A club that films from the air wants a small racing quadcopter that carries a 360-degree ball camera and doesn't appear in the film. Pilots fly it by a forward camera and video goggles. A gimbal or boom would show in the picture, so the craft has to hide in the narrow blind seam between the camera's two half pictures.

It flies in dry weather and lands on firm, level ground, where neither lens may touch. After a crash, one broken motor support must be replaceable without taking down the electronics in the middle.

The maker is a small general workshop for metal and plastic, with cutting, machining, sheet, printing and moulding equipment, and the usual suppliers of circuit boards and model aircraft parts. It has no extraction for carbon-fibre dust.

| Item | Target or limit |
|---|---|
| Yearly volume | 5 |
| Size, propellers turning | 360 wide, 330 long, 85 mm high at most |
| Mass ready to fly | 700 g |
| Ball camera | 153 g; 62 mm across, 68 over the lenses, 56 from base to top; 1/4-20 socket, 7 deep, in the base |
| Propellers | five-inch, 27,000 rpm at full throttle |
| Full thrust | 10 N per rotor |
| Battery, already owned | 14.8 V, 1.3 Ah, 95C; 72 x 35 x 28 mm, 160 g; XT60 socket |
| Mean power, flight time | 230 W, 0.06 h |
| Pilot's camera | 19 mm micro type, set by hand from level to 35 degrees up |
| Cost without the ball camera | 900 euros, no tooling charge |

The designer's answer:

**What full throttle asks**

Four rotors give 40 N. At the target mass that is 40 / (0.70 x 9.81) = 5.8 g, so the pack pulls 0.16 x 9.81 x 5.8 = 9 N on its mount, and the ball nearly as much. The load cases are 10 N up at each motor, and 9 N down at the ball and at the pack.

**1. Put the ball at the tail, level with the frame**

With one lens up and one down, the seam is a horizontal plane through the ball's middle. The frame must lie in that plane.

- On top of the body, the lower lens would film the craft.
- In the middle, level with the frame, the 62 mm ball would take the place where the arms meet and the boards stand.
- At the tail, the ball's socket faces forward and one screw holds it.

The ball's centre is 38 mm above the ground and the frame's middle plane 36.5 mm. The lower lens clears the ground by 4 mm.

**2. Spread the rotors sideways**

The motors stand at x ±100, y ±79 mm, a diagonal of 255 mm. The discs pass the ball 6 mm away in plan. A square layout of the same diagonal would sweep the tips 4 mm over the ball's edge. A 300 mm diagonal at the same arm angle would be 362 mm wide, over the limit.

**3. Sling the battery under the nose**

The ball's height leaves 32.5 mm under the lower plate. Two strap layers (2), a guard (1.5), the pack (28) and a rubber pad (1) fill it exactly, so the pack is also the front foot. On top of the stack it would reach 68 + 28 = 96 mm, over the limit.

The pack gives 160 g x 72 mm of nose-down moment against the ball's 153 g x 91 mm. The pilot's camera and its carrier help to make up the difference.

**4. Four separate arms between two plates**

A one-piece frame has fewer screws, but one bent arm would scrap it. Here three M3 screws hold each mitred root. The inner screws enter press nuts from below and the stack screws enter spacers from below. The outer ones, with their nuts, stand clear of the boards. An arm therefore comes out with the stack in place.

Carbon laminate is the usual sheet. This shop can't cut it safely, and buying in five cut sets works against the cost aim. The arms and lower plate are 7075-T6. The upper plate is 6061-T6, soft enough for press nuts.

An arm is 19 wide and 4 mm thick, pocketed from below to a 1.2 mm skin. That saves about 63 x 13 x 2.8 mm³ of metal, 6 g an arm. At the inner end of the pocket:

- moment: 10 x (127.4 - 53.5) = 739 N mm
- stress: 739 x 2.46 / 58.7 = 31 MPa; even doubled for the notch at the pocket's corner, far below 7075-T6's yield of about 500 MPa and fatigue strength of about 160 MPa
- deflection at the motor: 10 x 85.4³ / (3 x 71,000 x 55) = 0.5 mm

The ball's 9 N put 9 x 36 / 52 = 6 MPa on the mount's two 9.8 x 4 mm blocks; PETG bears about 45 MPa, and about half across its layers. The pack's 9 N put 9 x 43 / 28 = 14 MPa on the 42 x 2 mm root of the nose, less than on the arm.

**5. Motor and propeller**

Ideal power for 10 N through a 127 mm disc is 10^1.5 / √(2 x 1.225 x 0.0127) = 179 W. At an assumed 60% efficiency it is about 300 W, or 0.106 N m at 27,000 rpm.

A 2306 outrunner of 2450 rpm per volt gives 3.9 mN m per ampere: 0.12 N m at 30 A, and 0.07 N m lasting at 18 A. It drives the propeller directly, and full thrust is for bursts. Two 4 x 9 x 4 bearings carry the rotor.

**6. Cool the speed controllers in the wash**

Each lies on its arm under the propeller. Its wires sit on flat pads on top, so a thermal pad can join its smooth back to the arm's flat upper face. In the middle of the craft, four of them would heat each other outside the propellers' wash.

**7. Boards, leads and radios**

The stack uses the 30.5 mm hole square: power board, flight controller on rubber standoffs, and an aluminium roof that cools the video transmitter. Sockets with the same number of poles share one pin-out, so a swapped lead does no electrical harm.

Battery leads are 12 AWG, controller feeds 18 AWG, phases 20 AWG and signals 28 AWG. The pack's leads run under the belly, clip into one skid and rise outside the mount. Ties hold the craft's battery lead and the video aerial down on the rear arms. The receiver is glued to the nose carrier, behind the strap. On the roof, its tie would reach 74 mm, 2 mm above the upper lens.

**8. Hold the pilot's camera by friction**

Two M2 screws squeeze printed cheeks on its case. At 5.8 g the 6 g camera needs about 0.34 N x 10 mm = 3.4 mN m. Screws at 0.05 N m clamp with about 125 N, which holds some 2 x 0.2 x 125 x 4 mm = 200 mN m. If creep in the cheeks took nine tenths of that, 20 mN m would remain. A sill and a wall stop it at 0 and 40 degrees.

**Making five a year**

- Plates and arms: routed from sheet, one set-up each, then anodised. The arms lie underside up, so pocket, holes and outline are cut together.
- Camera mount and battery carrier: printed in PETG. Moulding would need tooling.
- Guard: polycarbonate, routed, both ends bent hot.
- Rubber pads: laser cut from sheet.
- Boards: ordered etched and assembled.
- Bought: motors, propellers, cameras, radios, pack, strap, standoffs, screws and the current limiter.

**Assembly, flat frame first**

1. Lay the arms on the lower plate. Screw the ball to its mount and slide it in from the tail.
2. Add the upper plate, the outer and mount screws with lock nuts, and the inner root screws.
3. Screw on the motors from below.
4. Slide in the nose carrier with the pilot's camera and the receiver, and screw it from below.
5. Fit the stack screws, spacers, power board and rubber standoffs. Stick down, solder and tape the speed controllers while the power board's pads are open, then add the flight controller.
6. Fit the roof with the video transmitter, then the aerials and ties.
7. Hang the pack in its guard and draw the strap.
8. Connect the pack through a current limiter, then directly. Test motor order, directions and loss of signal, unplug the pack, then fit the propellers.

For service, a ball-end key reaches the ball's screw from below through the lower plate's fork.

**Check against the brief**

| Target | Verdict |
|---|---|
| 5 a year | Met: no piece made for it needs a mould or die |
| Size | Met: 327 x 293 x 72 mm, of 360 x 330 x 85 |
| 700 g | Missed: about 800 g of pieces and 30 g of wire, estimated; the aluminium frame is the main cause. Bought-in carbon saves only part of the 130 g and costs more: does the club want it, and may the craft weigh up to 750 g? |
| Ball camera | Met: 5.3 mm of thread in a 7 mm socket |
| 27,000 rpm, 10 N | To be tested; 0.106 N m needed, 0.12 N m available |
| Battery | Met for size and plug; the 120 A peak is to be tested, since the rated 1.3 x 95 = 124 A leaves almost no margin |
| 230 W, 0.06 h | Missed by estimate: 14.8 x 1.3 x 0.8 / 230 = 0.067 h at 700 g. But at 830 g the lift takes (830 / 700)^1.5 = 1.29 times the power of 700 g, which would leave 0.052 h, too little: the craft must first come down to about 750 g, then be tested |
| Tilt to 35 degrees | Met: 0 to 40 |
| Arm change | Met: the stack stays; the arm's own motor and controller must be moved over |
| Lenses off the ground | Met standing level, by 4 mm; missed 6 degrees nose up |
| Dry weather | Met: motors and boards are open, so rain is excluded |
| Hidden in the film | Missed: the feet stand 4 mm below the lower lens; may they be masked in the film? Nothing stands above the upper lens, at 72 mm, but the battery plug's top is only 0.4 mm lower and must be checked in the film. The rest is to be tested |
| 900 euros | Not costed: all pieces, and the boards with their set-up charges, must be priced before release; routed sheet, printed mounts and bought motors serve it |

These weak spots must be put right before release; the longer skids aren't in the model that follows:

- About 6 degrees nose up on landing, the lower lens touches. Longer skids would show more, and their tips already show at the rim of the lower picture. They must still reach further back; how far has to be worked out.
- Landing shocks pass through the pack. Drop tests with a dummy pack must show that the guard spares the cells, or it must be made stiffer.
- The 120 A peak is twice the XT60's rating. It is allowed only for seconds, and nothing in the wiring limits it. No current reading reaches the flight controller, so it reckons the current from the throttle and cuts it to 60 A after a few seconds; both are still to be set by measuring the current and the plug's heat.
- There is no fuse or switch on the main lead; the plug is the only isolator. Such craft carry no fuse, since one that blew in flight would drop them; instead, a current limiter comes with the craft. At assembly and after each repair the pack is first connected through it, so that a short in the wiring shows without burning it.
- Hover is near 27,000 x √(2/10) = 12,100 rpm, or 200 Hz. The rubber standoffs' upright resonance is estimated there too, so softer or stiffer standoffs must move it off the hover speed, and gyroscope noise then needs a flight test. A misled gyroscope can lose control, so the flight controller filters out each rotor's speed, reported over its signal wire, and the first hover must be low and clear of people.

design.py (build123d, millimetres) builds the pieces and their assembly, and ends with product, the parts list, where each made piece names the folder of its shop programs. Its other words: bodies: what moves as one, the first standing still; joins: how the copies of a body hold; joints: a tree, each at 0 in the pose drawn; holds_by: the pair that keeps a setting, or hand, or load; stops: copies that meet at the end of a range; cables: drawn only; order: each copy with the way it comes from, and how far; show: about six seconds of the product at work; in_place: wound, tied or threaded where it sits; yearly: how many are made in a year; spec: the ratings, loads, sizes and flows of such a product; drives: what moves each axis; balances: it walks, flies, swims or balances. Part 1 of 2:

FILE: design.py
"""Five-inch FPV quadcopter that lies flat in the blind seam of its 360 degree ball camera. The nose points to -y."""
import math

from build123d import *


# Rotor axes
MOTOR_X, MOTOR_Y = 100, 79
ARM_ANGLE = math.degrees(math.atan2(MOTOR_Y, MOTOR_X))
ARM_REACH = math.hypot(MOTOR_X, MOTOR_Y)
# bearing of the arm, sense of rotation from above, angle of the first blade
ROTORS = {"front left": (-ARM_ANGLE, 1, 47), "front right": (180 + ARM_ANGLE, -1, 14), "rear right": (180 - ARM_ANGLE, 1, 5), "rear left": (ARM_ANGLE, -1, 23)}

PLATE_T, ARM_T = 2, 4
ARM_W, ARM_FLARE, ARM_PAD_W, ARM_TIP, ARM_TIP_W = 19, 102, 30, 147, 13
ARM_POCKET, ARM_SKIN = [(48, 11.5), (111, 15)], 1.2  # place and width of its ends; with the motor's recess it lightens the arm from below
MOTOR_RECESS_D, MOTOR_SEAT_T = 25, 2  # an M3 x 5 goes 3 mm into the motor
ARM_ROOT_GAP = 0.2  # between neighbouring roots
WAIST_W, EAR_REACH = 57, 42
BODY_W, TAIL_Y, NOSE_Y, NOSE_W, TAPER_Y = 42, 54.5, -119, 37, -110
FORK_W, FORK_Y = 23, 43  # both plates end in a fork, which holds the ball's mount between them
KEY_FORK_Y = 33  # the lower fork is deeper, for the key of the tripod screw
M3_CLEAR = 3.3
OUTER_BOLT = (24.5, 17.5)
INNER_BOLT, PRESS_NUT_HOLE = (7, 6), 4.2  # from below into a press nut, so that an arm comes out with the stack in place
STACK_PITCH = 30.5
SHAFT_RELIEF_D, MOTOR_HOLES = 8, (16, 19)  # standard 16 x 19 motor cross
TRUSS_Y, TRUSS_APEX, TRUSS_BASE, TRUSS_W, TRUSS_BAR = -88, 4, 21, 23, 5
TOP_PLATE_W, TIE_SLOT_Y, TIE_SLOT_L, TIE_SLOT_W = 38, 12, 17, 3

# Battery, pads and strap
BATTERY_L, BATTERY_W, BATTERY_H, BATTERY_Y = 72, 35, 28, -72  # slung under the nose, with its middle in the strap
BATTERY_PAD_T = 1
GUARD_T, GUARD_W, GUARD_ROOM, GUARD_BEND, GUARD_LIP = 1.5, 30, 76, 3, 11  # under the pack and round its ends
GUARD_TONGUE_W, GUARD_SLOT_W, GUARD_RISE = 14, 3, 2  # its tongue stands in a slot of the nose, free to rise as the strap is drawn
GUARD_SLOT_Y = BATTERY_Y - (GUARD_ROOM + GUARD_T) / 2
BALANCE_PLUG, BALANCE_PITCH, BALANCE_ROW, BALANCE_AT = (14.8, 5.7, 7.5), 2.5, 3.7, (6.5, BATTERY_Y + BATTERY_L / 2, 15)
GRIP_W, GRIP_T, GRIP_REAR, GRIP_FRONT, GRIP_BOW = 38, 1.5, -58, -86, 2
GRIP_GROOVES = [(35, 2.2), (-55, 4.4)]  # slant and pitch of the tread
GROOVE_W, GROOVE_DEPTH = 0.4, 0.3
STRAP_W, STRAP_T, STRAP_Y, STRAP_HALF, STRAP_TAB_X = 20, 1, BATTERY_Y, 26.5, 7.5
BUCKLE_X, BUCKLE_SPAN, BUCKLE_WIRE, PATCH_END = -16.5, 6, 1.6, -2

# Heights above the floor: it stands on the strap under the pack's guard, and on the two skids of the ball's mount
GUARD_Z = 2 * STRAP_T
BATTERY_Z = GUARD_Z + GUARD_T
LOWER_Z = BATTERY_Z + BATTERY_H + BATTERY_PAD_T
ARM_Z = LOWER_Z + PLATE_T
UPPER_Z = ARM_Z + ARM_T
DECK_Z = UPPER_Z + PLATE_T
SPACER_L, SPACER_DEPTH, SPACER_STUD, SPACER_UNDERCUT, PILLAR_L, SPACER_AF = 6, 4.5, 6, 0.75, 8, 5.5
DAMPER_D, DAMPER_WAIST, DAMPER_CUP, DAMPER_RUBBER, DAMPER_DISC, DAMPER_STUD = 6, 5, 4.8, 2.7, 0.5, 5  # rubber standoffs under the gyroscope's board
BOARD_W, BOARD_T, BOARD_R, BOARD_HOLE = 36, 1.6, 2.75, 3.2  # 30.5 mm stack standard
POWER_T = 2
POWER_Z = DECK_Z + SPACER_L
CONTROL_Z = POWER_Z + POWER_T + DAMPER_CUP + DAMPER_RUBBER + DAMPER_DISC
ROOF_Z = CONTROL_Z + BOARD_T + PILLAR_L

# Battery carrier, with the cheeks of the pilot's camera
CARRIER_W, CARRIER_T, CARRIER_REAR = 44, DECK_Z - ARM_Z, -34
TONGUE_Y, TONGUE_PLAY = -22, 0.2  # the tongue lies between the plates and the front arms
CARRIER_WINDOW_W, CARRIER_WINDOW_FRONT = 36, -107.5
CARRIER_BOLTS = [(12, -114.5)]
INSERT_D, INSERT_L, INSERT_HOLE_DEPTH = 4, 4, 5
CHEEK_W, CHEEK_FRONT, CHEEK_H, CHEEK_WALL_REAR, CHEEK_WALL_FRONT = 28, -150, 21, -119, -123
PILOT_Y, PILOT_RISE, PILOT_TILT, PILOT_TILT_MAX = -135, 12.5, 15, 40
PILOT_W, PILOT_CASE_L, PILOT_BACK, PILOT_LENS_D, PILOT_LENS_TIP = 19, 10, 8, 12, 13.5  # 19 mm micro camera standard
PILOT_PLUG, PILOT_BARREL_D = (9, 4.5, 4), 8
M2_CLEAR, PILOT_SCREW_L, WASHER_T = 2.3, 8, 0.3  # the screws clamp each cheek on the camera's case, with 0.05 N m

# Ball camera and its mount
BALL_R, BALL_WALL, BALL_BASE, BALL_TOP, BALL_LENS = 31, 1.6, 26, 30, 34
DOME_CLEAR = 4  # under the lower lens, as the craft stands
BALL_Y, BALL_Z = 91, BALL_LENS + DOME_CLEAR
BEZEL_R, DOME_R, DOME_FOOT, BARREL_R, FRONT_LENS_R = 19.5, 14.5, 27.5, 9, 5
DISPLAY_W, DISPLAY_L, HATCH_R, BASE_PLATE_R = 16.5, 38, 14.5, 15
MICROPHONES, SCREEN, BASE_PIN_AT = [(-14, 17.5), (-25, 0), (25, 0)], (12, 7), 8
TRIPOD_D, TRIPOD_PITCH, TRIPOD_DEPTH, TRIPOD_SCREW_L = 6.35, 1.27, 7, 12.7  # 1/4-20 UNC tripod socket, ISO 1222
BALL_PAD_W, BALL_PAD_H, BALL_PAD_T = 42, 28, 1
MOUNT_W, MOUNT_H, MOUNT_WALL, MOUNT_FRONT = 49, 30, 9, 36
MOUNT_FACE = BALL_Y - BALL_BASE - BALL_PAD_T
MOUNT_PLAY, MOUNT_GUSSET_Y, MOUNT_SINK = 0.3, 46, 2.6
MOUNT_BOLTS, MOUNT_LINES = [(16.5, 40.5), (16.5, 49.5)], (1.5, 3, 4.5)  # lines along the top of the wall, from its face
SKID_FOOT, SKID_WEB = (48, 57), (9, 12, 3)  # the foot's ends; width, height and thickness of the web behind each skid
LEAD_SLOT_Z, LEAD_SLOT_SLANT, LEAD_SLOT_END, LEAD_BARB = 22, 35, 54, 0.5  # the pack's leads clip into one skid
WHIP_24_D, WHIP_24_L, WHIP_24_AT, WHIP_24_SLANT = 2, 31, (38.5, 29), 48  # the receiver's quarter-wave aerial lies in the other

# Motor 2306, propeller 5 x 4.5 x 3 and nut
BELL_D, BELL_H, BELL_SKIRT, CAP_UNDER = 29, 17.5, 13, 14.8
BELL_SLOTS = [(11.2, 1.3, 70), (8.4, 0.9, 60)]  # radius, width, arc
RING_Z, RING_WALL, MAGNET_T, MAGNET_H, POLES = 4.5, 1.2, 1.5, 7, 14
STATOR_D, STATOR_H, STATOR_Z, TEETH, TOOTH_W, YOKE_D, COIL_T = 23, 6, 6.3, 12, 1.5, 13.4, 1.5
MOTOR_FOOT_R, MOTOR_FOOT_T, MOTOR_TUBE_D = 12.5, 4, 11
BEARING_BORE, BEARING_D, BEARING_W, BEARING_Z = 4, 9, 4, (1.6, 9.4)  # two of size 684
SHIM_T, CLIP_T, CLIP_GROOVE_D = 0.5, 0.6, 3.2
STUD_D, STUD_L, SHAFT_BORE = 5, 14, 2.2  # M5 propeller shaft
HUB_D, HUB_H, NUT_FLANGE_D, NUT_H = 13.5, 7, 12, 6.5
# radius, leading edge, trailing edge, rise from one to the other, thickness
BLADE = [(4, 4.4, -4.4, 4.2, 2.2), (9, 6.2, -5.6, 5.2, 2.1), (15, 8.3, -7.3, 6.8, 1.9), (22, 9.7, -8, 8.6, 1.7), (31, 10.8, -7.3, 9.2, 1.5), (41, 11.1, -5.3, 7.2, 1.3),
         (50, 10.1, -3.1, 4.8, 1.1), (56, 8.3, -1.8, 3.3, 0.9), (60, 6.2, -1.2, 2.2, 0.8), (62.3, 4.1, -0.9, 1.4, 0.7), (63.5, 1.9, -0.3, 0.6, 0.5)]

# Speed controllers under their tape. A gap pad leads their heat into the arm, which lies in the propeller's wash
ESC_L, ESC_W, ESC_T, ESC_AT, GAP_PAD_T = 38, 17, 1.2, 80, 1
TAPE_FROM, TAPE_TO, TAPE_T, TAPE_ROOM, TAPE_LAPS = 60, 100, 0.4, 2.8, (68, 79, 90)
# The wires lie on flat pads, so that the board's back is smooth
ESC_PADS = {"plus": (-16.5, 5.2), "minus": (-16.5, -5.2), "signal": (-17.2, 1), "ground": (-17.2, -1), "A": (16.4, 5.2), "B": (16.4, 0), "C": (16.4, -5.2)}

# Where the wires land on the two boards of the stack
POWER_PADS = {"battery": [(11.9, 5.1), (11.9, -5.1)], "front left": [(2.9, -14.8), (8.5, -14.8)], "front right": [(-2.9, -14.8), (-8.5, -14.8)],
              "rear right": [(-2.9, 14.8), (-8.5, 14.8)], "rear left": [(2.9, 14.8), (8.5, 14.8)], "controller": [(14.2, -10.6), (16.4, -9.8), (12, -11.2)],
              "filter": [(16, 10), (11.8, 11.2)]}
FEED_HOLE = 2  # plated, for the tinned end of an 18 AWG wire; the battery lead lies on two flat pads
# JST SH sockets at the flight controller's edge: the way they face, their place along that edge, and their poles. Like sockets have one pin-out, so that a lead in the wrong one
# does no harm. Two poles: signal, ground. Three poles: signal, ground, 5 V. Four poles: 5 V, ground, 14.8 V, video. A lead leaves empty the pole that it doesn't need
CONTROL_SOCKETS = {"power": (0, -7.2, 4), "buzzer": (0, 1.5, 3), "rear left": (90, -7.5, 2), "video": (90, 0.5, 4), "rear right": (90, 7.5, 2), "receiver": (180, 7.5, 3),
                   "front right": (270, -7.5, 2), "camera": (270, 0, 3), "front left": (270, 7.5, 2)}
SOCKET_PITCH, SOCKET_H, USB_Y = 1, 3, 1

# Wires
MAIN_D, FEED_D, PHASE_D, FILTER_D = 4.4, 2.4, 1.7, 1.2  # 12, 18, 20 and 26 AWG, in silicone
SIGNAL_D = 0.8  # 28 AWG with a thin wall, the most that a JST SH contact takes
COAX_D, THIN_COAX_D = 2, 1.13  # RG178, and the receiver's lead

# Radios, plugs and ties
RECEIVER_L, RECEIVER_W, RECEIVER_H, RECEIVER_AT, SLEEVE_T = 31, 21, 4.5, (-3, -46.5), 0.3  # on the nose, behind the strap: on the roof it would stand above the upper lens
VTX_L, VTX_W, VTX_H, VTX_CAN = 23, 20, 3, 17  # its can lies on a gap pad under the top plate, which cools it
VTX_Z = ROOF_Z - GAP_PAD_T - VTX_H
TIE_W, TIE_T, TIE_HEAD = 2.5, 1, (4.7, 4.5, 3.6)
RADIO_TIE_X, AERIAL_TIE_AT, LEAD_TIE_AT, WIRE_TIE_AT = -2, 54, 46.5, 44
SMA_AT, SMA_ANGLE, SMA_AF, SMA_NUT_L, SMA_JACK_L, SMA_D = (-35.5, 34.5, UPPER_Z + 6.5), 20, 8, 8, 8, 6.35  # SMA standard
WHIP_D, WHIP_BEND, WHIP_X = 3, (-43, 31.5, UPPER_Z + 5.5), -45.5
WHIP_STEPS = [(22, 11, 7), (11, -7, 5)]  # from y, to y, diameter
XT60_W, XT60_T, XT60_L, XT60_PITCH, XT60_SOCKET_L = 15.6, 8.2, 19, 7.2, 8  # XT60 standard
XT60_AT, XT60_TURN, XT60_TILT, XT60_ROLL = (4.5, 47.5, 62), -18, 14, 14  # its mouth looks up, over the mount's wall
CAPACITOR_D, CAPACITOR_L, CAPACITOR_BOOT, CAPACITOR_AT = 10, 12.5, 7, (8.5, 32.5)
BUZZER_D, BUZZER_H, BUZZER_AT = 9, 4.5, (24, -6)

UP, DOWN = (Align.CENTER, Align.CENTER, Align.MIN), (Align.CENTER, Align.CENTER, Align.MAX)


def turned(x, y, angle):
    a = math.radians(angle)
    return x * math.cos(a) - y * math.sin(a), x * math.sin(a) + y * math.cos(a)


def both_sides(points):
    return [(side * x, y) for x, y in points for side in (1, -1)]


def four_ways(points):
    return [(x, end * y) for x, y in both_sides(points) for end in (1, -1)]


def mirrored(corners):
    """A whole outline from its half on the +x side."""
    return corners + [(-x, y, r) for x, y, r in reversed(corners) if x]


def rounded(corners):
    """A face through corners (x, y, radius)."""
    with BuildSketch() as face:
        Polygon(*[(x, y) for x, y, _ in corners], align=None)
        for x, y, radius in corners:
            if radius:
                fillet(face.vertices().sort_by_distance((x, y, 0))[0], radius)
    return face.sketch


def ring(points):
    """A body of revolution about z through points (radius, z)."""
    with BuildPart() as body:
        with BuildSketch(Plane.XZ):
            Polygon(*points, align=None)
        revolve()
    return body.part


STACK_HOLES = four_ways([(STACK_PITCH / 2, STACK_PITCH / 2)])
INNER_HOLES, OUTER_HOLES = four_ways([INNER_BOLT]), four_ways([OUTER_BOLT])


# ---------------------------------------------------------------- frame

def arm_edge(x, side):
    """The y at which a rear arm's outer (side -1) or inner (side 1) edge crosses x."""
    return x * math.tan(math.radians(ARM_ANGLE)) + side * ARM_W / 2 / math.cos(math.radians(ARM_ANGLE))


def ears():
    """The corners of a plate's right side, from the ear over the front arm, through the waist, to the ear over the rear arm."""
    rear = [(WAIST_W / 2, arm_edge(WAIST_W / 2, -1), 8), (*turned(EAR_REACH, -ARM_W / 2, ARM_ANGLE), 4), (*turned(EAR_REACH, ARM_W / 2, ARM_ANGLE), 2)]
    return [(x, -y, r) for x, y, r in rear[::-1]] + rear


def tail(root):
    """The corners of a plate's right prong, back to the fork's root."""
    return [(BODY_W / 2, TAIL_Y, 1.5), (FORK_W / 2, TAIL_Y, 1.5), (FORK_W / 2, root, 4)]


def make_lower_plate():
    apex, base, crotch = TRUSS_Y - TRUSS_APEX, TRUSS_Y - TRUSS_BASE, arm_edge(BODY_W / 2, 1)
    spread = TRUSS_W / 2 / (apex - base)
    bar = TRUSS_BAR * math.hypot(1, spread)
    with BuildPart() as plate:
        with BuildSketch():
            add(rounded(mirrored([(NOSE_W / 2, NOSE_Y, 3), (BODY_W / 2, TAPER_Y, 10), (BODY_W / 2, -crotch, 2), *ears(), (BODY_W / 2, crotch, 2), *tail(KEY_FORK_Y)])))
            add(rounded(mirrored([(0, apex, 1.5), (TRUSS_W / 2 - 1, base + 1.5, 1.5)])), mode=Mode.SUBTRACT)  # the truss: a window ahead of its crossing
            for side in (1, -1):  # and one at each side of it
                reach = (TRUSS_W / 2 - bar / 2) / spread
                add(rounded([(side * bar / 2, TRUSS_Y, 1.5), (side * TRUSS_W / 2, TRUSS_Y - reach, 1.5), (side * TRUSS_W / 2, TRUSS_Y + reach, 1.5)]), mode=Mode.SUBTRACT)
            add(rounded(mirrored([(0, TRUSS_Y + TRUSS_APEX, 1.5), (TRUSS_W / 2 - 1, TRUSS_Y + TRUSS_BASE - 1.5, 1.5)])), mode=Mode.SUBTRACT)  # its rear window
            with Locations((0, GUARD_SLOT_Y)):
                SlotCenterToCenter(GUARD_TONGUE_W, GUARD_SLOT_W, mode=Mode.SUBTRACT)
        extrude(amount=PLATE_T)
        with Locations(*INNER_HOLES, *OUTER_HOLES, *STACK_HOLES, *both_sides(CARRIER_BOLTS + MOUNT_BOLTS)):
            Hole(M3_CLEAR / 2)
    return plate.part


def make_upper_plate():
    with BuildPart() as plate:
        with BuildSketch():
            add(rounded(mirrored([*ears(), (BODY_W / 2, ears()[-1][1], 2), *tail(FORK_Y)])))
        extrude(amount=PLATE_T)
        with Locations(*OUTER_HOLES, *STACK_HOLES, *both_sides(MOUNT_BOLTS)):
            Hole(M3_CLEAR / 2)
        with Locations(*INNER_HOLES):
            Hole(PRESS_NUT_HOLE / 2)
    return plate.part


def make_arm():
    """Along +x from the middle of the craft, with its underside up. The mitred roots nearly meet, and three screws hold each."""
    half, gap, slope = ARM_W / 2, ARM_ROOT_GAP / 2, math.tan(math.radians(ARM_ANGLE))
    tip = turned(gap, gap, -ARM_ANGLE)
    flank = [(ARM_FLARE, half, 60), (ARM_REACH, ARM_PAD_W / 2, 14), (ARM_TIP, ARM_TIP_W / 2, 6)]
    with BuildPart() as arm:
        with BuildSketch():
            add(rounded([(*tip, 2), (tip[0] + (half + tip[1]) / slope, -half, 2), *[(x, -y, r) for x, y, r in flank], *flank[::-1], (tip[0] + (half - tip[1]) * slope, half, 2)]))
            with Locations((ARM_REACH, 0)):
                Circle(SHAFT_RELIEF_D / 2, mode=Mode.SUBTRACT)
                with PolarLocations(sum(MOTOR_HOLES) / 4, 4, 45):
                    SlotCenterToCenter((MOTOR_HOLES[1] - MOTOR_HOLES[0]) / 2, M3_CLEAR, mode=Mode.SUBTRACT)
        extrude(amount=ARM_T)
        with BuildSketch(Plane.XY.offset(ARM_SKIN)):
            add(rounded([(x, side * width / 2, 5.5) for side in (-1, 1) for x, width in ARM_POCKET[::-side]]))
        extrude(amount=ARM_T, mode=Mode.SUBTRACT)
        with Locations((ARM_REACH, 0, MOTOR_SEAT_T)):
            Cylinder(MOTOR_RECESS_D / 2, ARM_T, align=UP, mode=Mode.SUBTRACT)
        with Locations(*[turned(x, y, -ARM_ANGLE) for x, y in (INNER_BOLT, OUTER_BOLT, STACK_HOLES[0])]):
            Hole(M3_CLEAR / 2)
    return arm.part


def make_mirrored_arm():
    return mirror(make_arm(), Plane.XZ)


def make_top_plate():
    with BuildPart() as plate:
        with BuildSketch():
            RectangleRounded(TOP_PLATE_W, TOP_PLATE_W, (TOP_PLATE_W - STACK_PITCH) / 2)
            with Locations((0, TIE_SLOT_Y), (0, -TIE_SLOT_Y)):
                SlotOverall(TIE_SLOT_L, TIE_SLOT_W, mode=Mode.SUBTRACT)
        extrude(amount=PLATE_T)
        with Locations(*STACK_HOLES):
            Hole(M3_CLEAR / 2)
    return plate.part


# ---------------------------------------------------------------- printed parts

def make_camera_mount():
    """The origin lies on the axis of the tripod screw, in the face that the ball bears on. Two blocks are bolted between the prongs of the plates.
    The cheeks run down into skids, which keep the lower lens off the ground. A ball-end key reaches the screw from below, through the fork."""
    front, gusset, toe, heel = (y - MOUNT_FACE for y in (MOUNT_FRONT, MOUNT_GUSSET_Y, *SKID_FOOT))
    rim, knee, inside = DECK_Z - BALL_Z, LOWER_Z - 2 - BALL_Z, BODY_W / 2 + MOUNT_PLAY
    with BuildPart() as mount:
        with BuildSketch(Plane.YZ):
            add(rounded([(0, MOUNT_H / 2, 0), (-MOUNT_WALL, MOUNT_H / 2, 1.5), (gusset, rim, 3), (front, rim, 2), (front, knee, 3), (toe, -BALL_Z, 3), (heel, -BALL_Z, 3), (0, -BALL_Z - heel, 0)]))
        extrude(amount=MOUNT_W / 2, both=True)
        with BuildSketch(Plane.XZ.offset(MOUNT_WALL)):  # open between the cheeks, but for the blocks
            Rectangle(2 * inside, 2 * BALL_Z)
            with Locations(*[(side * (FORK_W / 4 + inside / 2), ARM_Z + ARM_T / 2 - BALL_Z) for side in (1, -1)]):
                Rectangle(inside - FORK_W / 2, ARM_T, mode=Mode.SUBTRACT)
        extrude(amount=-front, mode=Mode.SUBTRACT)
        with BuildSketch(Plane.XZ.offset(SKID_WEB[2])):  # and under the wall
            with Locations((0, -MOUNT_H / 2)):
                Rectangle(2 * inside, BALL_Z, align=(Align.CENTER, Align.MAX))
        extrude(amount=MOUNT_WALL, mode=Mode.SUBTRACT)
        with BuildSketch(Plane.XZ):  # but for a web behind each skid
            add(rounded(mirrored([(inside, -BALL_Z, 0), (inside, -MOUNT_H / 2 - SKID_WEB[1], 0), (inside - SKID_WEB[0], -MOUNT_H / 2, 0)])))
        extrude(amount=SKID_WEB[2], mode=Mode.SUBTRACT)
        with Locations(*[(0, -back, MOUNT_H / 2) for back in MOUNT_LINES]):
            Box(2 * inside, 0.6, 0.6, mode=Mode.SUBTRACT)
        with BuildSketch(Plane((-inside, 0, LEAD_SLOT_Z - BALL_Z), z_dir=(1, 0, 0), x_dir=(0, 1, 0)).rotated((0, LEAD_SLOT_SLANT, 0))):  # the clip for the pack's leads
            half, end = MAIN_D / 2 + 0.2, LEAD_SLOT_END - MOUNT_FACE
            throat = end - 2 * MAIN_D - 1.5
            side = [(front, half + 1, 0), (throat - 2, half, 0), (throat, half - LEAD_BARB, 0), (throat + 1.5, half, 0), (end, half, 2)]
            add(rounded([(y, -z, r) for y, z, r in side] + side[::-1]))
        extrude(amount=MOUNT_WALL, both=True, mode=Mode.SUBTRACT)
        with Locations(Pos(0, -MOUNT_FACE, -BALL_Z) * WHIP_24):  # the bed of the receiver's aerial
            Cylinder(WHIP_24_D / 2 + 0.05, 2 * WHIP_24_L + 1, mode=Mode.SUBTRACT)
        with Locations(Plane.XZ.offset(MOUNT_WALL)):
            CounterBoreHole((TRIPOD_D + 0.45) / 2, 6.25, MOUNT_SINK)
        with Locations(*[(x, y - MOUNT_FACE, UPPER_Z - BALL_Z) for x, y in both_sides(MOUNT_BOLTS)]):
            Hole((M3_CLEAR + 0.1) / 2, ARM_T)
    return mount.part


def make_battery_carrier():
    """Lies on the nose of the lower plate. A sill under the lens stops the pilot's camera level, the wall behind it at full tilt."""
    tilt, room = math.radians(PILOT_TILT_MAX), PILOT_W / 2
    wall_h = PILOT_RISE + ((CHEEK_WALL_FRONT - PILOT_Y) * math.cos(tilt) - PILOT_BACK) / math.sin(tilt)
    with BuildPart() as carrier:
        with BuildSketch():
            add(rounded(mirrored([(CHEEK_W / 2, PILOT_Y, 0), (CARRIER_W / 2, TAPER_Y, 20), (CARRIER_W / 2, CARRIER_REAR, 3)])))
            add(rounded(mirrored([(0, CARRIER_WINDOW_FRONT, 60), (CARRIER_WINDOW_W / 2, CARRIER_WINDOW_FRONT - GRIP_BOW, 2),
                                  (CARRIER_WINDOW_W / 2, GRIP_FRONT + GRIP_BOW - 1, 2), (0, GRIP_FRONT - 1, 60)])), mode=Mode.SUBTRACT)
        extrude(amount=CARRIER_T)
        with BuildSketch():  # tongue
            wide, narrow = CARRIER_W / 2 - 3, (-TONGUE_Y - arm_edge(0, 1)) / math.tan(math.radians(ARM_ANGLE)) - 2 * TONGUE_PLAY
            add(rounded(mirrored([(wide, CARRIER_REAR, 0), (wide, TONGUE_Y - (wide - narrow) * math.tan(math.radians(ARM_ANGLE)), 2), (narrow, TONGUE_Y, 2)])))
        extrude(amount=ARM_T - TONGUE_PLAY)
        with BuildSketch(Plane.YZ):  # its lead-in
            Polygon((TONGUE_Y, ARM_T - 1.2), (TONGUE_Y, ARM_T), (TONGUE_Y - 2, ARM_T), align=None)
        extrude(amount=CARRIER_W / 2, both=True, mode=Mode.SUBTRACT)
        with BuildSketch(Plane.YZ):  # cheeks
            add(rounded([(CHEEK_WALL_REAR, 0, 0), (CHEEK_WALL_REAR, wall_h, 0), (CHEEK_WALL_FRONT, wall_h, 0), (PILOT_Y + 4, CHEEK_H, 5), (CHEEK_FRONT, CHEEK_H, 6), (CHEEK_FRONT, 1.5, 0), (CHEEK_FRONT + 1.5, 0, 0)]))
        extrude(amount=CHEEK_W / 2, both=True)
        with BuildSketch(Plane.YZ):  # the camera's room
            Polygon((CHEEK_WALL_FRONT, 0), (CHEEK_WALL_FRONT, CHEEK_H), (CHEEK_FRONT, CHEEK_H), (CHEEK_FRONT, 0), align=None)
            with Locations((PILOT_Y - PILOT_LENS_TIP, 0)):
                Rectangle(3, PILOT_RISE - PILOT_LENS_D / 2, align=Align.MIN, mode=Mode.SUBTRACT)
        extrude(amount=room, both=True, mode=Mode.SUBTRACT)
        with Locations((-1, CHEEK_WALL_FRONT, CARRIER_T + 1)):  # notch for its plug
            Box(room + 1, CHEEK_WALL_REAR - CHEEK_WALL_FRONT, CHEEK_H, align=Align.MIN, mode=Mode.SUBTRACT)
        with BuildSketch(Plane.XZ.offset(-CHEEK_WALL_FRONT)):  # lead-in between the cheeks
            Polygon((room, CHEEK_H - 0.6), (room + 0.6, CHEEK_H), (-room - 0.6, CHEEK_H), (-room, CHEEK_H - 0.6), align=None)
        extrude(amount=CHEEK_WALL_FRONT - CHEEK_FRONT, mode=Mode.SUBTRACT)
        with Locations(*[Plane((side * CHEEK_W / 2, PILOT_Y, PILOT_RISE), z_dir=(side, 0, 0)) for side in (1, -1)]):  # pivots
            Hole(M2_CLEAR / 2, CHEEK_W / 2)
        with Locations((0, GUARD_SLOT_Y)):  # room for the guard's tongue
            Box(GUARD_TONGUE_W + 1, GUARD_SLOT_W, 2 * GUARD_RISE, align=UP, mode=Mode.SUBTRACT)
        with Locations(*both_sides(CARRIER_BOLTS)):
            Cylinder(INSERT_D / 2, INSERT_HOLE_DEPTH, align=UP, mode=Mode.SUBTRACT)
            Cone(INSERT_D / 2 + 0.4, INSERT_D / 2, 0.4, align=UP, mode=Mode.SUBTRACT)
    return carrier.part


# ---------------------------------------------------------------- pads

def grip_outline():
    return rounded(mirrored([(0, GRIP_FRONT, 60), (GRIP_W / 2, GRIP_FRONT + GRIP_BOW, 3), (GRIP_W / 2, GRIP_REAR, 5)]))


def grip_grooves():
    """The ends of each groove of the tread, which runs out past the pad."""
    middle, reach = (GRIP_REAR + GRIP_FRONT) / 2, math.hypot(GRIP_W, GRIP_REAR - GRIP_FRONT) / 2
    return [[(x, y + middle) for x, y in (turned(-reach, k * pitch, slant), turned(reach, k * pitch, slant))]
            for slant, pitch in GRIP_GROOVES for k in range(-int((reach - 4) / pitch), int((reach - 4) / pitch) + 1)]


def make_grip_pad():
    with BuildPart() as pad:
        extrude(grip_outline(), GRIP_T)
        with BuildSketch(Plane.XY.offset(GRIP_T)):
            for a, b in grip_grooves():
                with Locations(((a[0] + b[0]) / 2, (a[1] + b[1]) / 2)):
                    Rectangle(math.dist(a, b), GROOVE_W, math.degrees(math.atan2(b[1] - a[1], b[0] - a[0])))
        extrude(amount=-GROOVE_DEPTH, mode=Mode.SUBTRACT)
    return pad.part


def make_battery_pad():
    """Keeps the pack from slipping, and its pouch off the metal"""
    with BuildPart() as pad:
        with BuildSketch():
            RectangleRounded(BATTERY_W + 2, BATTERY_L, 3)
        extrude(amount=BATTERY_PAD_T)
    return pad.part


def make_ball_pad():
    with BuildPart() as pad:
        with BuildSketch():
            RectangleRounded(BALL_PAD_W, BALL_PAD_H, 3)
            Circle(3.5, mode=Mode.SUBTRACT)
        extrude(amount=BALL_PAD_T)
    return pad.part


def gap_pad(length, width):
    """Heat-conducting and insulating, and sticky on both faces"""
    with BuildPart() as pad:
        with BuildSketch():
            RectangleRounded(length, width, 1)
        extrude(amount=GAP_PAD_T)
    return pad.part


def make_esc_pad():
    return gap_pad(ESC_L, ESC_W)


def make_transmitter_pad():
    return gap_pad(VTX_CAN, VTX_CAN)


# ---------------------------------------------------------------- boards

def stack_board(thickness):
    with BuildPart() as board:
        with BuildSketch():
            RectangleRounded(BOARD_W, BOARD_W, BOARD_R)
        extrude(amount=thickness)
        with Locations(*STACK_HOLES):
            Hole(BOARD_HOLE / 2)
    return board.part


def make_power_board():
    with BuildPart() as board:
        add(stack_board(POWER_T))
        with Locations(*[pad for name in ROTORS for pad in POWER_PADS[name]]):
            Hole(FEED_HOLE / 2)
    return board.part


def make_flight_controller():
    return stack_board(BOARD_T)


def make_speed_controller():
    with BuildPart() as board:
        with BuildSketch():
            RectangleRounded(ESC_L, ESC_W, 1)
        extrude(amount=ESC_T)
    return board.part


# ---------------------------------------------------------------- motor, on z = 0 with its leads toward -x

MOTOR_SCREWS = [turned(MOTOR_HOLES[k % 2] / 2, 0, 45 + 90 * k) for k in range(4)]
RING_BORE = BELL_D / 2 - RING_WALL


def make_motor_base():
    with BuildPart() as base:
        with BuildSketch():
            Circle(MOTOR_FOOT_R)
            with PolarLocations(MOTOR_FOOT_R + 1, 4):
                Circle(5.5, mode=Mode.SUBTRACT)
        extrude(amount=MOTOR_FOOT_T)
        Cylinder(MOTOR_TUBE_D / 2, BEARING_Z[1] + BEARING_W, align=UP)
        Hole(BEARING_D / 2 - 0.6)
        Cylinder(BEARING_D / 2, BEARING_Z[0] + BEARING_W, align=UP, mode=Mode.SUBTRACT)
        with Locations((0, 0, BEARING_Z[1])):
            Cylinder(BEARING_D / 2, BEARING_W, align=UP, mode=Mode.SUBTRACT)
        with Locations(*MOTOR_SCREWS):
            Hole(1.5)
    return base.part


def make_motor_stator():
    with BuildPart() as stator:
        with BuildSketch():
            Circle(STATOR_D / 2)
            Circle(STATOR_D / 2 - 0.8, mode=Mode.SUBTRACT)
            with PolarLocations(STATOR_D / 2, TEETH, 180 / TEETH):
                Rectangle(3, 1.4, mode=Mode.SUBTRACT)
            with PolarLocations((STATOR_D + YOKE_D) / 4 - 0.3, TEETH):
                Rectangle((STATOR_D - YOKE_D) / 2, TOOTH_W)
            Circle(YOKE_D / 2)
            Circle(MOTOR_TUBE_D / 2, mode=Mode.SUBTRACT)
        extrude(amount=STATOR_H)
    return stator.part


def make_motor_winding():
    """Twelve coils and the wires that link them under the stack."""
    inner, outer = YOKE_D / 2 + 0.1, STATOR_D / 2 - 1.2
    with BuildPart() as winding:
        for k in range(TEETH):
            with BuildSketch(Plane.YZ.rotated((0, 0, 360 / TEETH * k)).offset(inner)):
                with Locations((0, STATOR_H / 2)):
                    RectangleRounded(TOOTH_W + 1.9, STATOR_H + 2 * COIL_T, 1.5)
                    Rectangle(TOOTH_W, STATOR_H, mode=Mode.SUBTRACT)
            extrude(amount=outer - inner)
        add(ring([(inner - 0.6, -0.9), (inner + 0.8, -0.9), (inner + 0.8, -0.2), (inner - 0.6, -0.2)]))
    return winding.part


def make_bearing_outer():
    race = BEARING_BORE / 2 + 0.85
    return ring([(race, 0.3), (race + 0.9, 0.3), (race + 0.9, 0), (BEARING_D / 2, 0), (BEARING_D / 2, BEARING_W), (race + 0.9, BEARING_W), (race + 0.9, BEARING_W - 0.3), (race, BEARING_W - 0.3)])


def make_bearing_inner():
    return ring([(BEARING_BORE / 2, 0), (BEARING_BORE / 2 + 0.8, 0), (BEARING_BORE / 2 + 0.8, BEARING_W), (BEARING_BORE / 2, BEARING_W)])


def make_motor_shim():
    return ring([(BEARING_BORE / 2, 0), (3, 0), (3, SHIM_T), (BEARING_BORE / 2, SHIM_T)])


def make_motor_clip():
    with BuildPart() as clip:
        with BuildSketch():
            Circle(3.5)
            Circle(CLIP_GROOVE_D / 2, mode=Mode.SUBTRACT)
            Polygon((0, 1.2), (0, -1.2), (4, -1.9), (4, 1.9), align=None, mode=Mode.SUBTRACT)
        extrude(amount=CLIP_T)
    return clip.part


def make_motor_shaft():
    r, groove, top = BEARING_BORE / 2, BEARING_Z[0] - SHIM_T, BELL_H + STUD_L
    return ring([(0, -0.3), (r, -0.3), (r, groove - CLIP_T), (CLIP_GROOVE_D / 2, groove - CLIP_T), (CLIP_GROOVE_D / 2, groove), (r, groove), (r, BELL_H), (STUD_D / 2, BELL_H),
                 (STUD_D / 2, top - 0.3), (STUD_D / 2 - 0.3, top), (SHAFT_BORE / 2, top), (SHAFT_BORE / 2, 4), (0, 4)])


def make_motor_bell():
    r, hub = BELL_D / 2, BEARING_Z[1] + BEARING_W
    with BuildPart() as bell:
        with BuildSketch(Plane.XZ):
            add(rounded([(BEARING_BORE / 2, hub, 0), (2.8, hub, 0), (4, CAP_UNDER, 0), (RING_BORE - 1, CAP_UNDER, 0), (RING_BORE - 1, BELL_SKIRT - 0.2, 0), (RING_BORE, BELL_SKIRT - 0.2, 0), (RING_BORE, BELL_SKIRT, 0),
                         (r, BELL_SKIRT, 0), (r, BELL_H - 1.2, 1.5), (HUB_D / 2, BELL_H - 0.5, 0), (HUB_D / 2 - 0.5, BELL_H, 0), (BEARING_BORE / 2, BELL_H, 0)]))
        revolve()
        with BuildSketch(Plane.XY.offset(BELL_H)):  # cooling slots
            for radius, width, arc in BELL_SLOTS:
                for k in range(3):
                    SlotArc(Edge.make_circle(radius, start_angle=60 - arc / 2 + 120 * k, end_angle=60 + arc / 2 + 120 * k), width)
        extrude(amount=CAP_UNDER - BELL_H, mode=Mode.SUBTRACT)
    return bell.part


def make_motor_ring():
    return ring([(RING_BORE, RING_Z), (BELL_D / 2 - 0.3, RING_Z), (BELL_D / 2, RING_Z + 0.3), (BELL_D / 2, BELL_SKIRT), (RING_BORE, BELL_SKIRT)])


def make_motor_magnet():
    with BuildPart() as magnet:
        with BuildSketch(Plane.XZ):
            with Locations((RING_BORE - MAGNET_T / 2, STATOR_Z + STATOR_H / 2)):
                Rectangle(MAGNET_T, MAGNET_H)
        revolve(revolution_arc=0.8 * 360 / POLES)
    return magnet.part


def blade_section(radius, leading, trailing, rise, thickness):
    """A cambered aerofoil square to the blade, high at its leading edge."""
    nose, tail = Vector(radius, leading, (HUB_H + rise) / 2), Vector(radius, trailing, (HUB_H - rise) / 2)
    up = Vector(1, 0, 0).cross(nose - tail).normalized()
    shape = [(1, 0.12), (0.75, 0.32), (0.5, 0.46), (0.28, 0.5), (0.1, 0.38), (0.025, 0.2)]  # place along the chord, half thickness
    skin = lambda side: [nose + (tail - nose) * t + up * thickness * (side * half + 1.6 * t * (1 - t)) for t, half in shape]
    points = [*skin(1), nose, *skin(-1)[::-1]]
    along = [1 - t for t, _ in shape] + [1.02] + [1.04 + t for t, _ in shape[::-1]]
    return Face(Wire([Edge.make_spline(points, parameters=along), Edge.make_line(points[-1], points[0])]))


def make_propeller_ccw():
    with BuildPart() as blade:
        loft([blade_section(*row) for row in BLADE])
    with BuildPart() as propeller:
        Cylinder(HUB_D / 2, HUB_H, align=UP)
        with PolarLocations(0, 3):
            add(blade.part)
        Hole(STUD_D / 2 + 0.03)
    return propeller.part


def make_propeller_cw():
    return mirror(make_propeller_ccw(), Plane.XZ)


def make_propeller_nut():
    with BuildPart() as nut:
        with BuildSketch():
            RegularPolygon(4, 6, major_radius=False)
        extrude(amount=NUT_H - 1.6)
        add(ring([(0, 0), (NUT_FLANGE_D / 2, 0), (NUT_FLANGE_D / 2, 0.8), (3.9, 1.8), (3.9, NUT_H - 0.6), (3.3, NUT_H), (0, NUT_H)]))
        Hole(STUD_D / 2)
    return nut.part


# ---------------------------------------------------------------- ball camera, about its centre: lenses along z, base toward -y

def ball_skin(wall=BALL_WALL):
    with BuildPart() as skin:
        Sphere(BALL_R)
        Sphere(BALL_R - wall, mode=Mode.SUBTRACT)
        with Locations((0, (BALL_TOP - BALL_BASE) / 2, 0)):
            Box(3 * BALL_R, BALL_TOP + BALL_BASE, 3 * BALL_R, mode=Mode.INTERSECT)
    return skin.part


def make_ball_shell():
    with BuildPart() as shell:
        add(ball_skin())
        Hole(BEZEL_R)
        with BuildSketch(Plane.XZ):
            Circle(BASE_PLATE_R)
        extrude(amount=BALL_R, mode=Mode.SUBTRACT)
        with BuildSketch(Plane.XZ):
            SlotOverall(DISPLAY_L, DISPLAY_W, 90)
        extrude(amount=-BALL_R, mode=Mode.SUBTRACT)
        with BuildSketch(Plane.YZ):
            Circle(HATCH_R)
        extrude(amount=BALL_R, mode=Mode.SUBTRACT)
        with Locations(*[(x, y, BALL_R / 2) for x, y in MICROPHONES]):
            Cylinder(0.4, BALL_R, mode=Mode.SUBTRACT)
        with Locations((math.sqrt(BALL_R**2 - HATCH_R**2), 0, HATCH_R)):  # a notch for the nail that opens the hatch
            Box(1.6, 5, 2.4, mode=Mode.SUBTRACT)
    return shell.part


def make_ball_display():
    with BuildPart() as display:
        with BuildSketch(Plane.XZ):
            SlotOverall(DISPLAY_L, DISPLAY_W, 90)
        extrude(amount=-BALL_R)
        add(ball_skin(3), mode=Mode.INTERSECT)
        with BuildSketch(Plane.XZ.offset(-BALL_R)):  # the gap round the record button
            with Locations((0, -(DISPLAY_L - DISPLAY_W) / 2)):
                Circle(6)
                Circle(5.6, mode=Mode.SUBTRACT)
            with Locations((0, SCREEN[1])):  # and round the screen
                RectangleRounded(*SCREEN, 1)
                RectangleRounded(SCREEN[0] - 0.6, SCREEN[1] - 0.6, 0.7, mode=Mode.SUBTRACT)
        extrude(amount=3, mode=Mode.SUBTRACT)
    return display.part


def make_ball_hatch():
    inside, seam = BALL_R - BALL_WALL, HATCH_R - 0.4
    on = lambda radius, across: (math.sqrt(radius**2 - across**2), across)
    with BuildPart() as hatch:
        with BuildSketch():
            with BuildLine():
                TangentArc((BALL_R, 0), on(BALL_R, seam), tangent=(0, 1))
                Polyline(on(BALL_R, seam), on(BALL_R - 0.6, seam), on(BALL_R - 0.6, HATCH_R), on(inside, HATCH_R))
                TangentArc((inside, 0), on(inside, HATCH_R), tangent=(0, 1))
                Line((inside, 0), (BALL_R, 0))
            make_face()
        revolve(axis=Axis.X)
    return hatch.part


def make_ball_base():
    """On z = 0, with the tripod socket and a hole for a tripod's pin."""
    with BuildPart() as base:
        add(ring([(TRIPOD_D / 2, 0), (BASE_PLATE_R, 0), (BASE_PLATE_R, 2), (6, 2), (6, TRIPOD_DEPTH + 2), (0, TRIPOD_DEPTH + 2), (0, TRIPOD_DEPTH), (TRIPOD_D / 2, TRIPOD_DEPTH)]))
        with Locations((0, -BASE_PIN_AT)):
            Cylinder(1.5, 1.5, align=UP, mode=Mode.SUBTRACT)
    return base.part


def make_ball_bezel():
    foot = math.sqrt(BALL_R**2 - BEZEL_R**2)
    with BuildPart() as bezel:
        add(ring([(BEZEL_R, foot - 2), (BEZEL_R, foot), (DOME_R + 1, DOME_FOOT), (DOME_R, DOME_FOOT), (DOME_R, foot - 2)]))
        with Locations((0, 0, foot + 0.2)):  # the slit of the status lamp
            with PolarLocations(BEZEL_R - 1.2, 1, 135):
                Box(1.6, 0.7, 3, align=UP, mode=Mode.SUBTRACT)
    return bezel.part


def lens_cap(radius, foot, top, thickness):
    """A spherical cap of glass; solid if it has no thickness."""
    with BuildPart() as cap:
        with BuildSketch(Plane.XZ):
            with BuildLine():
                TangentArc((0, top), (radius, foot), tangent=(1, 0))
                if thickness:
                    TangentArc((0, top - thickness), (radius - 1.5 * thickness, foot), tangent=(1, 0))
                Line((radius, foot), (radius - 1.5 * thickness if thickness else 0, foot))
                Line((0, top), (0, top - thickness if thickness else foot))
            make_face()
        revolve()
    return cap.part


def make_ball_dome():
    return lens_cap(DOME_R, DOME_FOOT, BALL_LENS, 1)


def make_ball_front_lens():
    return lens_cap(FRONT_LENS_R, DOME_FOOT + 2.5, DOME_FOOT + 4, 0)


def make_ball_barrel():
    top = DOME_FOOT + 2.5
    return ring([(0, 2.5), (BARREL_R - 2, 2.5), (BARREL_R - 2, 12), (BARREL_R, 14), (BARREL_R, DOME_FOOT - 3), (DOME_R, DOME_FOOT - 3), (DOME_R, DOME_FOOT), (DOME_R - 2, DOME_FOOT),
                 (BARREL_R, top - 0.8), (BARREL_R - 0.5, top - 1.3), (FRONT_LENS_R + 1, top + 0.3), (FRONT_LENS_R, top), (0, top)])


def make_ball_bracket():
    """Carries both lenses back to back, and draws off their heat"""
    with BuildPart() as bracket:
        Box(24, 2 * (BALL_BASE - TRIPOD_DEPTH - 2), 3)
        with Locations((11, 0, 0), (-11, 0, 0)):
            Box(2, 30, 26)
    return bracket.part


def make_ball_sensor_board():
    with BuildPart() as board:
        with Locations((0, 0, 1.5)):
            Box(18, 22, 1, align=UP)
    return board.part


def make_ball_main_board():
    with BuildPart() as board:
        with Locations((-12.6, 0, 0)):
            Box(1.2, 36, 34)
        with Locations((-14.2, 0, 0)):
            Box(2, 22, 22)
    return board.part


def make_ball_cell():
    with BuildPart() as cell:
        with Locations((17, 0, 0)):
            Box(10, 27, 27)
        fillet(cell.edges().filter_by(Axis.X), 3)
    return cell.part


# ---------------------------------------------------------------- pilot's camera, about its pivot, looking along -y

def make_pilot_case():
    with BuildPart() as case:
        Box(PILOT_W, PILOT_CASE_L, PILOT_W)
        fillet(case.edges().filter_by(Axis.Y), 1.5)
        chamfer(case.faces().sort_by(Axis.Y)[0].edges(), 0.6)
        with Locations((0, PILOT_CASE_L / 2, PILOT_W / 2)):  # the board shows through a notch
            Box(11, 5, 2, mode=Mode.SUBTRACT)
        with Locations((0, -1, PILOT_W / 2)):
            Box(12, 3, 0.6, mode=Mode.SUBTRACT)
        with Locations(Plane.YZ.offset(PILOT_W / 2), Plane.ZY.offset(PILOT_W / 2)):
            Cylinder(1, 4, align=DOWN, mode=Mode.SUBTRACT)
        with Locations(Plane.XZ):
            Hole(PILOT_BARREL_D / 2)
    return case.part


def make_pilot_lens():
    with BuildPart() as lens:
        with BuildSketch(Plane.XY):
            add(rounded([(0, 2, 0), (PILOT_BARREL_D / 2, 2, 0), (PILOT_BARREL_D / 2, -PILOT_CASE_L / 2, 0), (PILOT_LENS_D / 2 + 1, -PILOT_CASE_L / 2, 0), (PILOT_LENS_D / 2 + 1, -7, 0), (PILOT_LENS_D / 2 - 1.5, -7, 0), (PILOT_LENS_D / 2 - 1.5, -8.5, 0),
                         (PILOT_LENS_D / 2, -9, 0), (PILOT_LENS_D / 2, -PILOT_LENS_TIP, 0.5), (4.5, -PILOT_LENS_TIP, 0), (3.5, 0.8 - PILOT_LENS_TIP, 0), (0, -PILOT_LENS_TIP, 0)]))
        revolve(axis=Axis.Y)
    return lens.part


def make_pilot_board():
    with BuildPart() as board:
        with BuildSketch(Plane.XZ.offset(-PILOT_CASE_L / 2)):
            RectangleRounded(PILOT_W - 0.6, PILOT_W, 1)
        extrude(amount=PILOT_CASE_L / 2 - PILOT_BACK)
        with Locations((0, PILOT_CASE_L / 2, PILOT_W / 2 - 1)):
            Box(11, 2.5, 0.6, align=(Align.CENTER, Align.MAX, Align.MIN))
    return board.part


def make_pilot_plug():
    with BuildPart() as plug:
        with Locations((0, PILOT_BACK, PILOT_W / 2)):
            Box(*PILOT_PLUG, align=(Align.MIN, Align.MIN, Align.MAX))
        with Locations((PILOT_PLUG[0] * 0.4, PILOT_BACK + PILOT_PLUG[1] / 2, PILOT_W / 2)):
            Box(0.5, PILOT_PLUG[1], 2, mode=Mode.SUBTRACT)
    return plug.part


# ---------------------------------------------------------------- battery and strap

def make_battery():
    with BuildPart() as pack:
        Box(BATTERY_W, BATTERY_L, BATTERY_H, align=UP)
        fillet(pack.edges(), 3)
    return pack.part


# The guard's end walls, by the corners of their halves: across, up, radius
GUARD_FRONT_H = ARM_Z + GUARD_RISE - GUARD_Z
GUARD_REAR = [(GUARD_W / 2, GUARD_LIP, 3)]
GUARD_FRONT = [(GUARD_W / 2, GUARD_LIP, 3), (GUARD_TONGUE_W / 2, BATTERY_H - GUARD_RISE, 3), (GUARD_TONGUE_W / 2, GUARD_FRONT_H, 2)]


def make_battery_guard():
    """Takes the landings, spreads the strap's pull along the pack, and stops the pack at both ends"""
    half = GUARD_ROOM / 2
    with BuildPart() as guard:
        with BuildSketch(Plane.YZ):
            outer, inner = GUARD_BEND + GUARD_T, GUARD_BEND
            add(rounded([(-half - GUARD_T, GUARD_FRONT_H, 0), (-half - GUARD_T, 0, outer), (half + GUARD_T, 0, outer), (half + GUARD_T, GUARD_LIP, 0),
                         (half, GUARD_LIP, 0), (half, GUARD_T, inner), (-half, GUARD_T, inner), (-half, GUARD_FRONT_H, 0)]))
        extrude(amount=GUARD_W / 2, both=True)
        for way, corners in [(1, GUARD_FRONT), (-1, GUARD_REAR)]:
            with BuildSketch(Plane.XZ):
                Rectangle(GUARD_W + 2, GUARD_FRONT_H + 1, align=(Align.CENTER, Align.MIN))
                add(rounded(mirrored([(GUARD_W / 2, 0, 0), *corners])), mode=Mode.SUBTRACT)
            extrude(amount=way * GUARD_ROOM, mode=Mode.SUBTRACT)
    return guard.part


def make_balance_plug():
    """The charger watches each cell through this plug: JST XH, five poles"""
    with BuildPart() as plug:
        Box(*BALANCE_PLUG, align=(Align.CENTER, Align.MIN, Align.MIN))
        with Locations((0, BALANCE_ROW, 0)):
            with GridLocations(BALANCE_PITCH, 0, 5, 1):
                Box(1, 1, 6, mode=Mode.SUBTRACT)
    return plug.part


def strap_turn(layer, left):
    """The room inside a turn of the strap, round the guard, the pack, the nose and the camera's lead: layer 0 is the tight one."""
    out, top, right = layer * STRAP_T, DECK_Z + GRIP_T, STRAP_HALF - 2 * STRAP_T
    belly = [(BATTERY_W / 2 - 0.13, BATTERY_Z + 1.75, 3), (GUARD_W / 2, GUARD_Z, 0)]
    with BuildSketch() as room:
        add(rounded([*[(-x, z, r) for x, z, r in belly], *belly[::-1], (right, LOWER_Z, 5), (right, top, 2), (out - left, top, 1.5), (out - left, LOWER_Z - 1, 5)]))
        if out:
            offset(amount=out)
    return room.sketch


def make_strap():
    with BuildPart() as strap:
        with BuildSketch(Plane.XZ):
            add(strap_turn(1, CARRIER_W / 2 + STRAP_T))
            add(strap_turn(0, CARRIER_W / 2), mode=Mode.SUBTRACT)
        extrude(amount=STRAP_W / 2, both=True)
    return strap.part


BUCKLE_Z = DECK_Z + GRIP_T + 2 * STRAP_T + BUCKLE_WIRE / 2

def make_strap_tail():
    """The hook end: folded back over the buckle, laid round the first turn, and ending in a round tab."""
    bar, fold = BUCKLE_X - BUCKLE_SPAN / 2, BUCKLE_WIRE / 2 + STRAP_T
    with BuildPart() as tail:
        with BuildSketch(Plane.XZ):
            add(strap_turn(2, STRAP_HALF))
            add(strap_turn(1, STRAP_HALF - STRAP_T), mode=Mode.SUBTRACT)
            with Locations((bar, DECK_Z)):
                Rectangle(STRAP_TAB_X - bar, 10, align=Align.MIN, mode=Mode.SUBTRACT)
            add(rounded([(bar, BUCKLE_Z - fold, 0), (bar, BUCKLE_Z + fold, 0), (bar - 2, BUCKLE_Z + fold, 2), (1.5 - STRAP_HALF, BUCKLE_Z - fold, 0)]))
            with Locations((bar, BUCKLE_Z)):
                Circle(fold)
                Circle(BUCKLE_WIRE / 2, mode=Mode.SUBTRACT)
        extrude(amount=STRAP_W / 2, both=True)
        with BuildSketch(Plane.XY.offset(DECK_Z)):
            with Locations((STRAP_TAB_X + STRAP_W / 2, 0)):
                Rectangle(STRAP_W / 2 + 1, STRAP_W + 1, align=(Align.MAX, Align.CENTER))
                Circle(STRAP_W / 2 + 0.01, mode=Mode.SUBTRACT)
        extrude(amount=10, mode=Mode.SUBTRACT)
    return tail.part


def make_strap_patch():
    """The welded fold that holds the buckle."""
    bar, fold = BUCKLE_X + BUCKLE_SPAN / 2, BUCKLE_WIRE / 2 + STRAP_T
    low = BUCKLE_Z - fold
    with BuildPart() as patch:
        with BuildSketch(Plane.XZ):
            add(rounded([(bar, low, 0), (PATCH_END, low, 0), (PATCH_END, low + 1.6, 0.5), (bar + 4, low + 1.6, 2), (bar + 1, BUCKLE_Z + fold, 1), (bar, BUCKLE_Z + fold, 0)]))
            with Locations((bar, BUCKLE_Z)):
                Circle(fold)
                Circle(BUCKLE_WIRE / 2, mode=Mode.SUBTRACT)
        extrude(amount=STRAP_W / 2, both=True)
        with Locations((PATCH_END - 3.7, 0, low + 1.6)):
            with GridLocations(2, 2, 3, 9):
                Box(0.9, 0.9, 1, mode=Mode.SUBTRACT)
    return patch.part


def make_strap_buckle():
    with BuildSketch() as loop:
        RectangleRounded(BUCKLE_SPAN, STRAP_W + 5, 2.4)
    path = loop.face().outer_wire()
    with BuildPart() as buckle:
        with BuildSketch(Plane(path @ 0, z_dir=path % 0)):
            Circle(BUCKLE_WIRE / 2)
        sweep(path=path)
    return buckle.part


def xt60_section(inset):
    w, t = XT60_W / 2 - inset, XT60_T / 2 - inset
    return rounded([(-t, -w, 0.5), (t, -w, 0.5), (t, w - 2.5, 0.5), (t - 2.5, w, 0.5), (2.5 - t, w, 0.5), (-t, w - 2.5, 0.5)])


def make_battery_plug():
    """The craft's half, along +x from its mouth, with the pins one above the other."""
    with BuildPart() as plug:
        with BuildSketch(Plane.YZ):
            add(xt60_section(0))
        extrude(amount=XT60_L)
        chamfer(plug.faces().sort_by(Axis.X)[-1].edges(), 0.4)
        with BuildSketch(Plane.YZ):
            add(xt60_section(0.8))
            with Locations((0, XT60_PITCH / 2), (0, -XT60_PITCH / 2)):
                Circle(1.75, mode=Mode.SUBTRACT)
        extrude(amount=XT60_SOCKET_L, mode=Mode.SUBTRACT)
    return plug.part


def make_battery_socket():
    """The pack's half."""
    with BuildPart() as socket:
        with BuildSketch(Plane.YZ):
            add(xt60_section(0))
        extrude(amount=-XT60_SOCKET_L)
        with BuildSketch(Plane.YZ):
            add(xt60_section(0.8))
            with Locations((0, XT60_PITCH / 2), (0, -XT60_PITCH / 2)):
                Circle(1.75, mode=Mode.SUBTRACT)
        extrude(amount=XT60_SOCKET_L - 0.3)
    return socket.part


def make_capacitor():
    r = CAPACITOR_D / 2
    return ring([(0, 0.2), (r - 1, 0.2), (r - 0.8, 0), (r, 0.6), (r, CAPACITOR_L - 2.6), (r - 0.4, CAPACITOR_L - 2), (r, CAPACITOR_L - 1.4), (r, CAPACITOR_L), (0, CAPACITOR_L)])


def make_capacitor_boot():
    r = CAPACITOR_D / 2
    return ring([(0, 0), (r - 0.4, 0), (r - 1.1, CAPACITOR_BOOT / 3), (r / 2, CAPACITOR_BOOT), (0, CAPACITOR_BOOT)])


def make_buzzer():
    r = BUZZER_D / 2
    return ring([(0, 0), (r, 0), (r, BUZZER_H - 0.6), (2.8, BUZZER_H - 0.6), (2.6, BUZZER_H), (1.4, BUZZER_H), (1.2, 1.5), (0, 1.5)])


# ---------------------------------------------------------------- radios

def make_receiver():
    with BuildPart() as receiver:
        with Locations((0, 0, SLEEVE_T)):
            Box(RECEIVER_L, RECEIVER_W - 2 * SLEEVE_T - 1, 1.6, align=UP)
        for x, y, length, width, height in [(6, 4, 5, 5, 1), (11.5, 4.5, 3.5, 4, 1.4), (6, -4.5, 6, 6, 1), (12, -5, 3, 3, 1.6), (-5, 4.5, 5, 6, 1), (-10, -4, 7, 7, 1.2), (-3.5, -6.5, 3.2, 2.5, 1)]:
            with Locations((x, y, SLEEVE_T + 1.6)):
                Box(length, width, height, align=UP)
    return receiver.part


def make_receiver_plug():
    with BuildPart() as plug:
        with Locations((-RECEIVER_L / 2, 1, SLEEVE_T + 1.6)):
            Box(6, 8, RECEIVER_H - 2 * SLEEVE_T - 1.6, align=Align.MIN)
    return plug.part


def make_receiver_sleeve():
    with BuildPart() as sleeve:
        with BuildSketch(Plane.YZ):
            with Locations((0, RECEIVER_H / 2)):
                RectangleRounded(RECEIVER_W, RECEIVER_H, 0.5 + SLEEVE_T)
                RectangleRounded(RECEIVER_W - 2 * SLEEVE_T, RECEIVER_H - 2 * SLEEVE_T, 0.5, mode=Mode.SUBTRACT)
        extrude(amount=RECEIVER_L / 2 - 0.5, both=True)
    return sleeve.part


def make_video_transmitter():
    with BuildPart() as transmitter:
        Box(VTX_L, VTX_W, 1, align=UP)
        Box(VTX_CAN, VTX_CAN, VTX_H, align=UP)  # shield can
    return transmitter.part


def make_receiver_aerial():
    """The sleeved end of the coaxial lead, along z from where the screen ends"""
    with BuildPart() as aerial:
        Cylinder(WHIP_24_D / 2, WHIP_24_L, align=UP)
        fillet(aerial.edges().sort_by(Axis.Z)[-1], 0.6)
    return aerial.part


def make_aerial_plug():
    with BuildPart() as plug:
        with BuildSketch():
            RegularPolygon(SMA_AF / 2, 6, major_radius=False)
        extrude(amount=SMA_NUT_L)
        add(ring([(0, 0), (2.5, 0), (4.7, 2.5), (4.7, SMA_NUT_L - 0.8), (3.9, SMA_NUT_L), (0, SMA_NUT_L)]), mode=Mode.INTERSECT)
        with Locations((0, 0, SMA_NUT_L)):
            Hole(SMA_D / 2, 4.5)
    return plug.part


def make_pigtail_jack():
    with BuildPart() as jack:
        with Locations((0, 0, SMA_NUT_L - 4)):
            Cylinder(SMA_D / 2, SMA_JACK_L + 4, align=UP)
        with BuildSketch(Plane.XY.offset(SMA_NUT_L + SMA_JACK_L)):
            RegularPolygon(SMA_AF / 2, 6, major_radius=False)
        extrude(amount=-1.6)
    return jack.part


def make_aerial_whip():
    """Stiff coaxial cable, bent forward over the arm, and the sleeved dipole on its end."""
    start, stick_z = Vector(SMA_AT), UPPER_Z + WHIP_STEPS[0][2] / 2
    back = -Vector(*turned(1, 0, SMA_ANGLE), 0)
    with BuildPart() as whip:
        with BuildLine():
            Spline(start, WHIP_BEND, (WHIP_X, WHIP_STEPS[0][0], stick_z), tangents=(back, (0, -1, 0)))
        with BuildSketch(Plane(start, z_dir=back)):
            Circle(WHIP_D / 2)
        sweep()
        for y0, y1, diameter in WHIP_STEPS:
            with BuildSketch(Plane.XZ.offset(-y0)):
                with Locations((WHIP_X, stick_z)):
                    Circle(diameter / 2)
            extrude(amount=y0 - y1)
            fillet(whip.faces().sort_by(Axis.Y)[0].edges(), 0.9)
    return whip.part
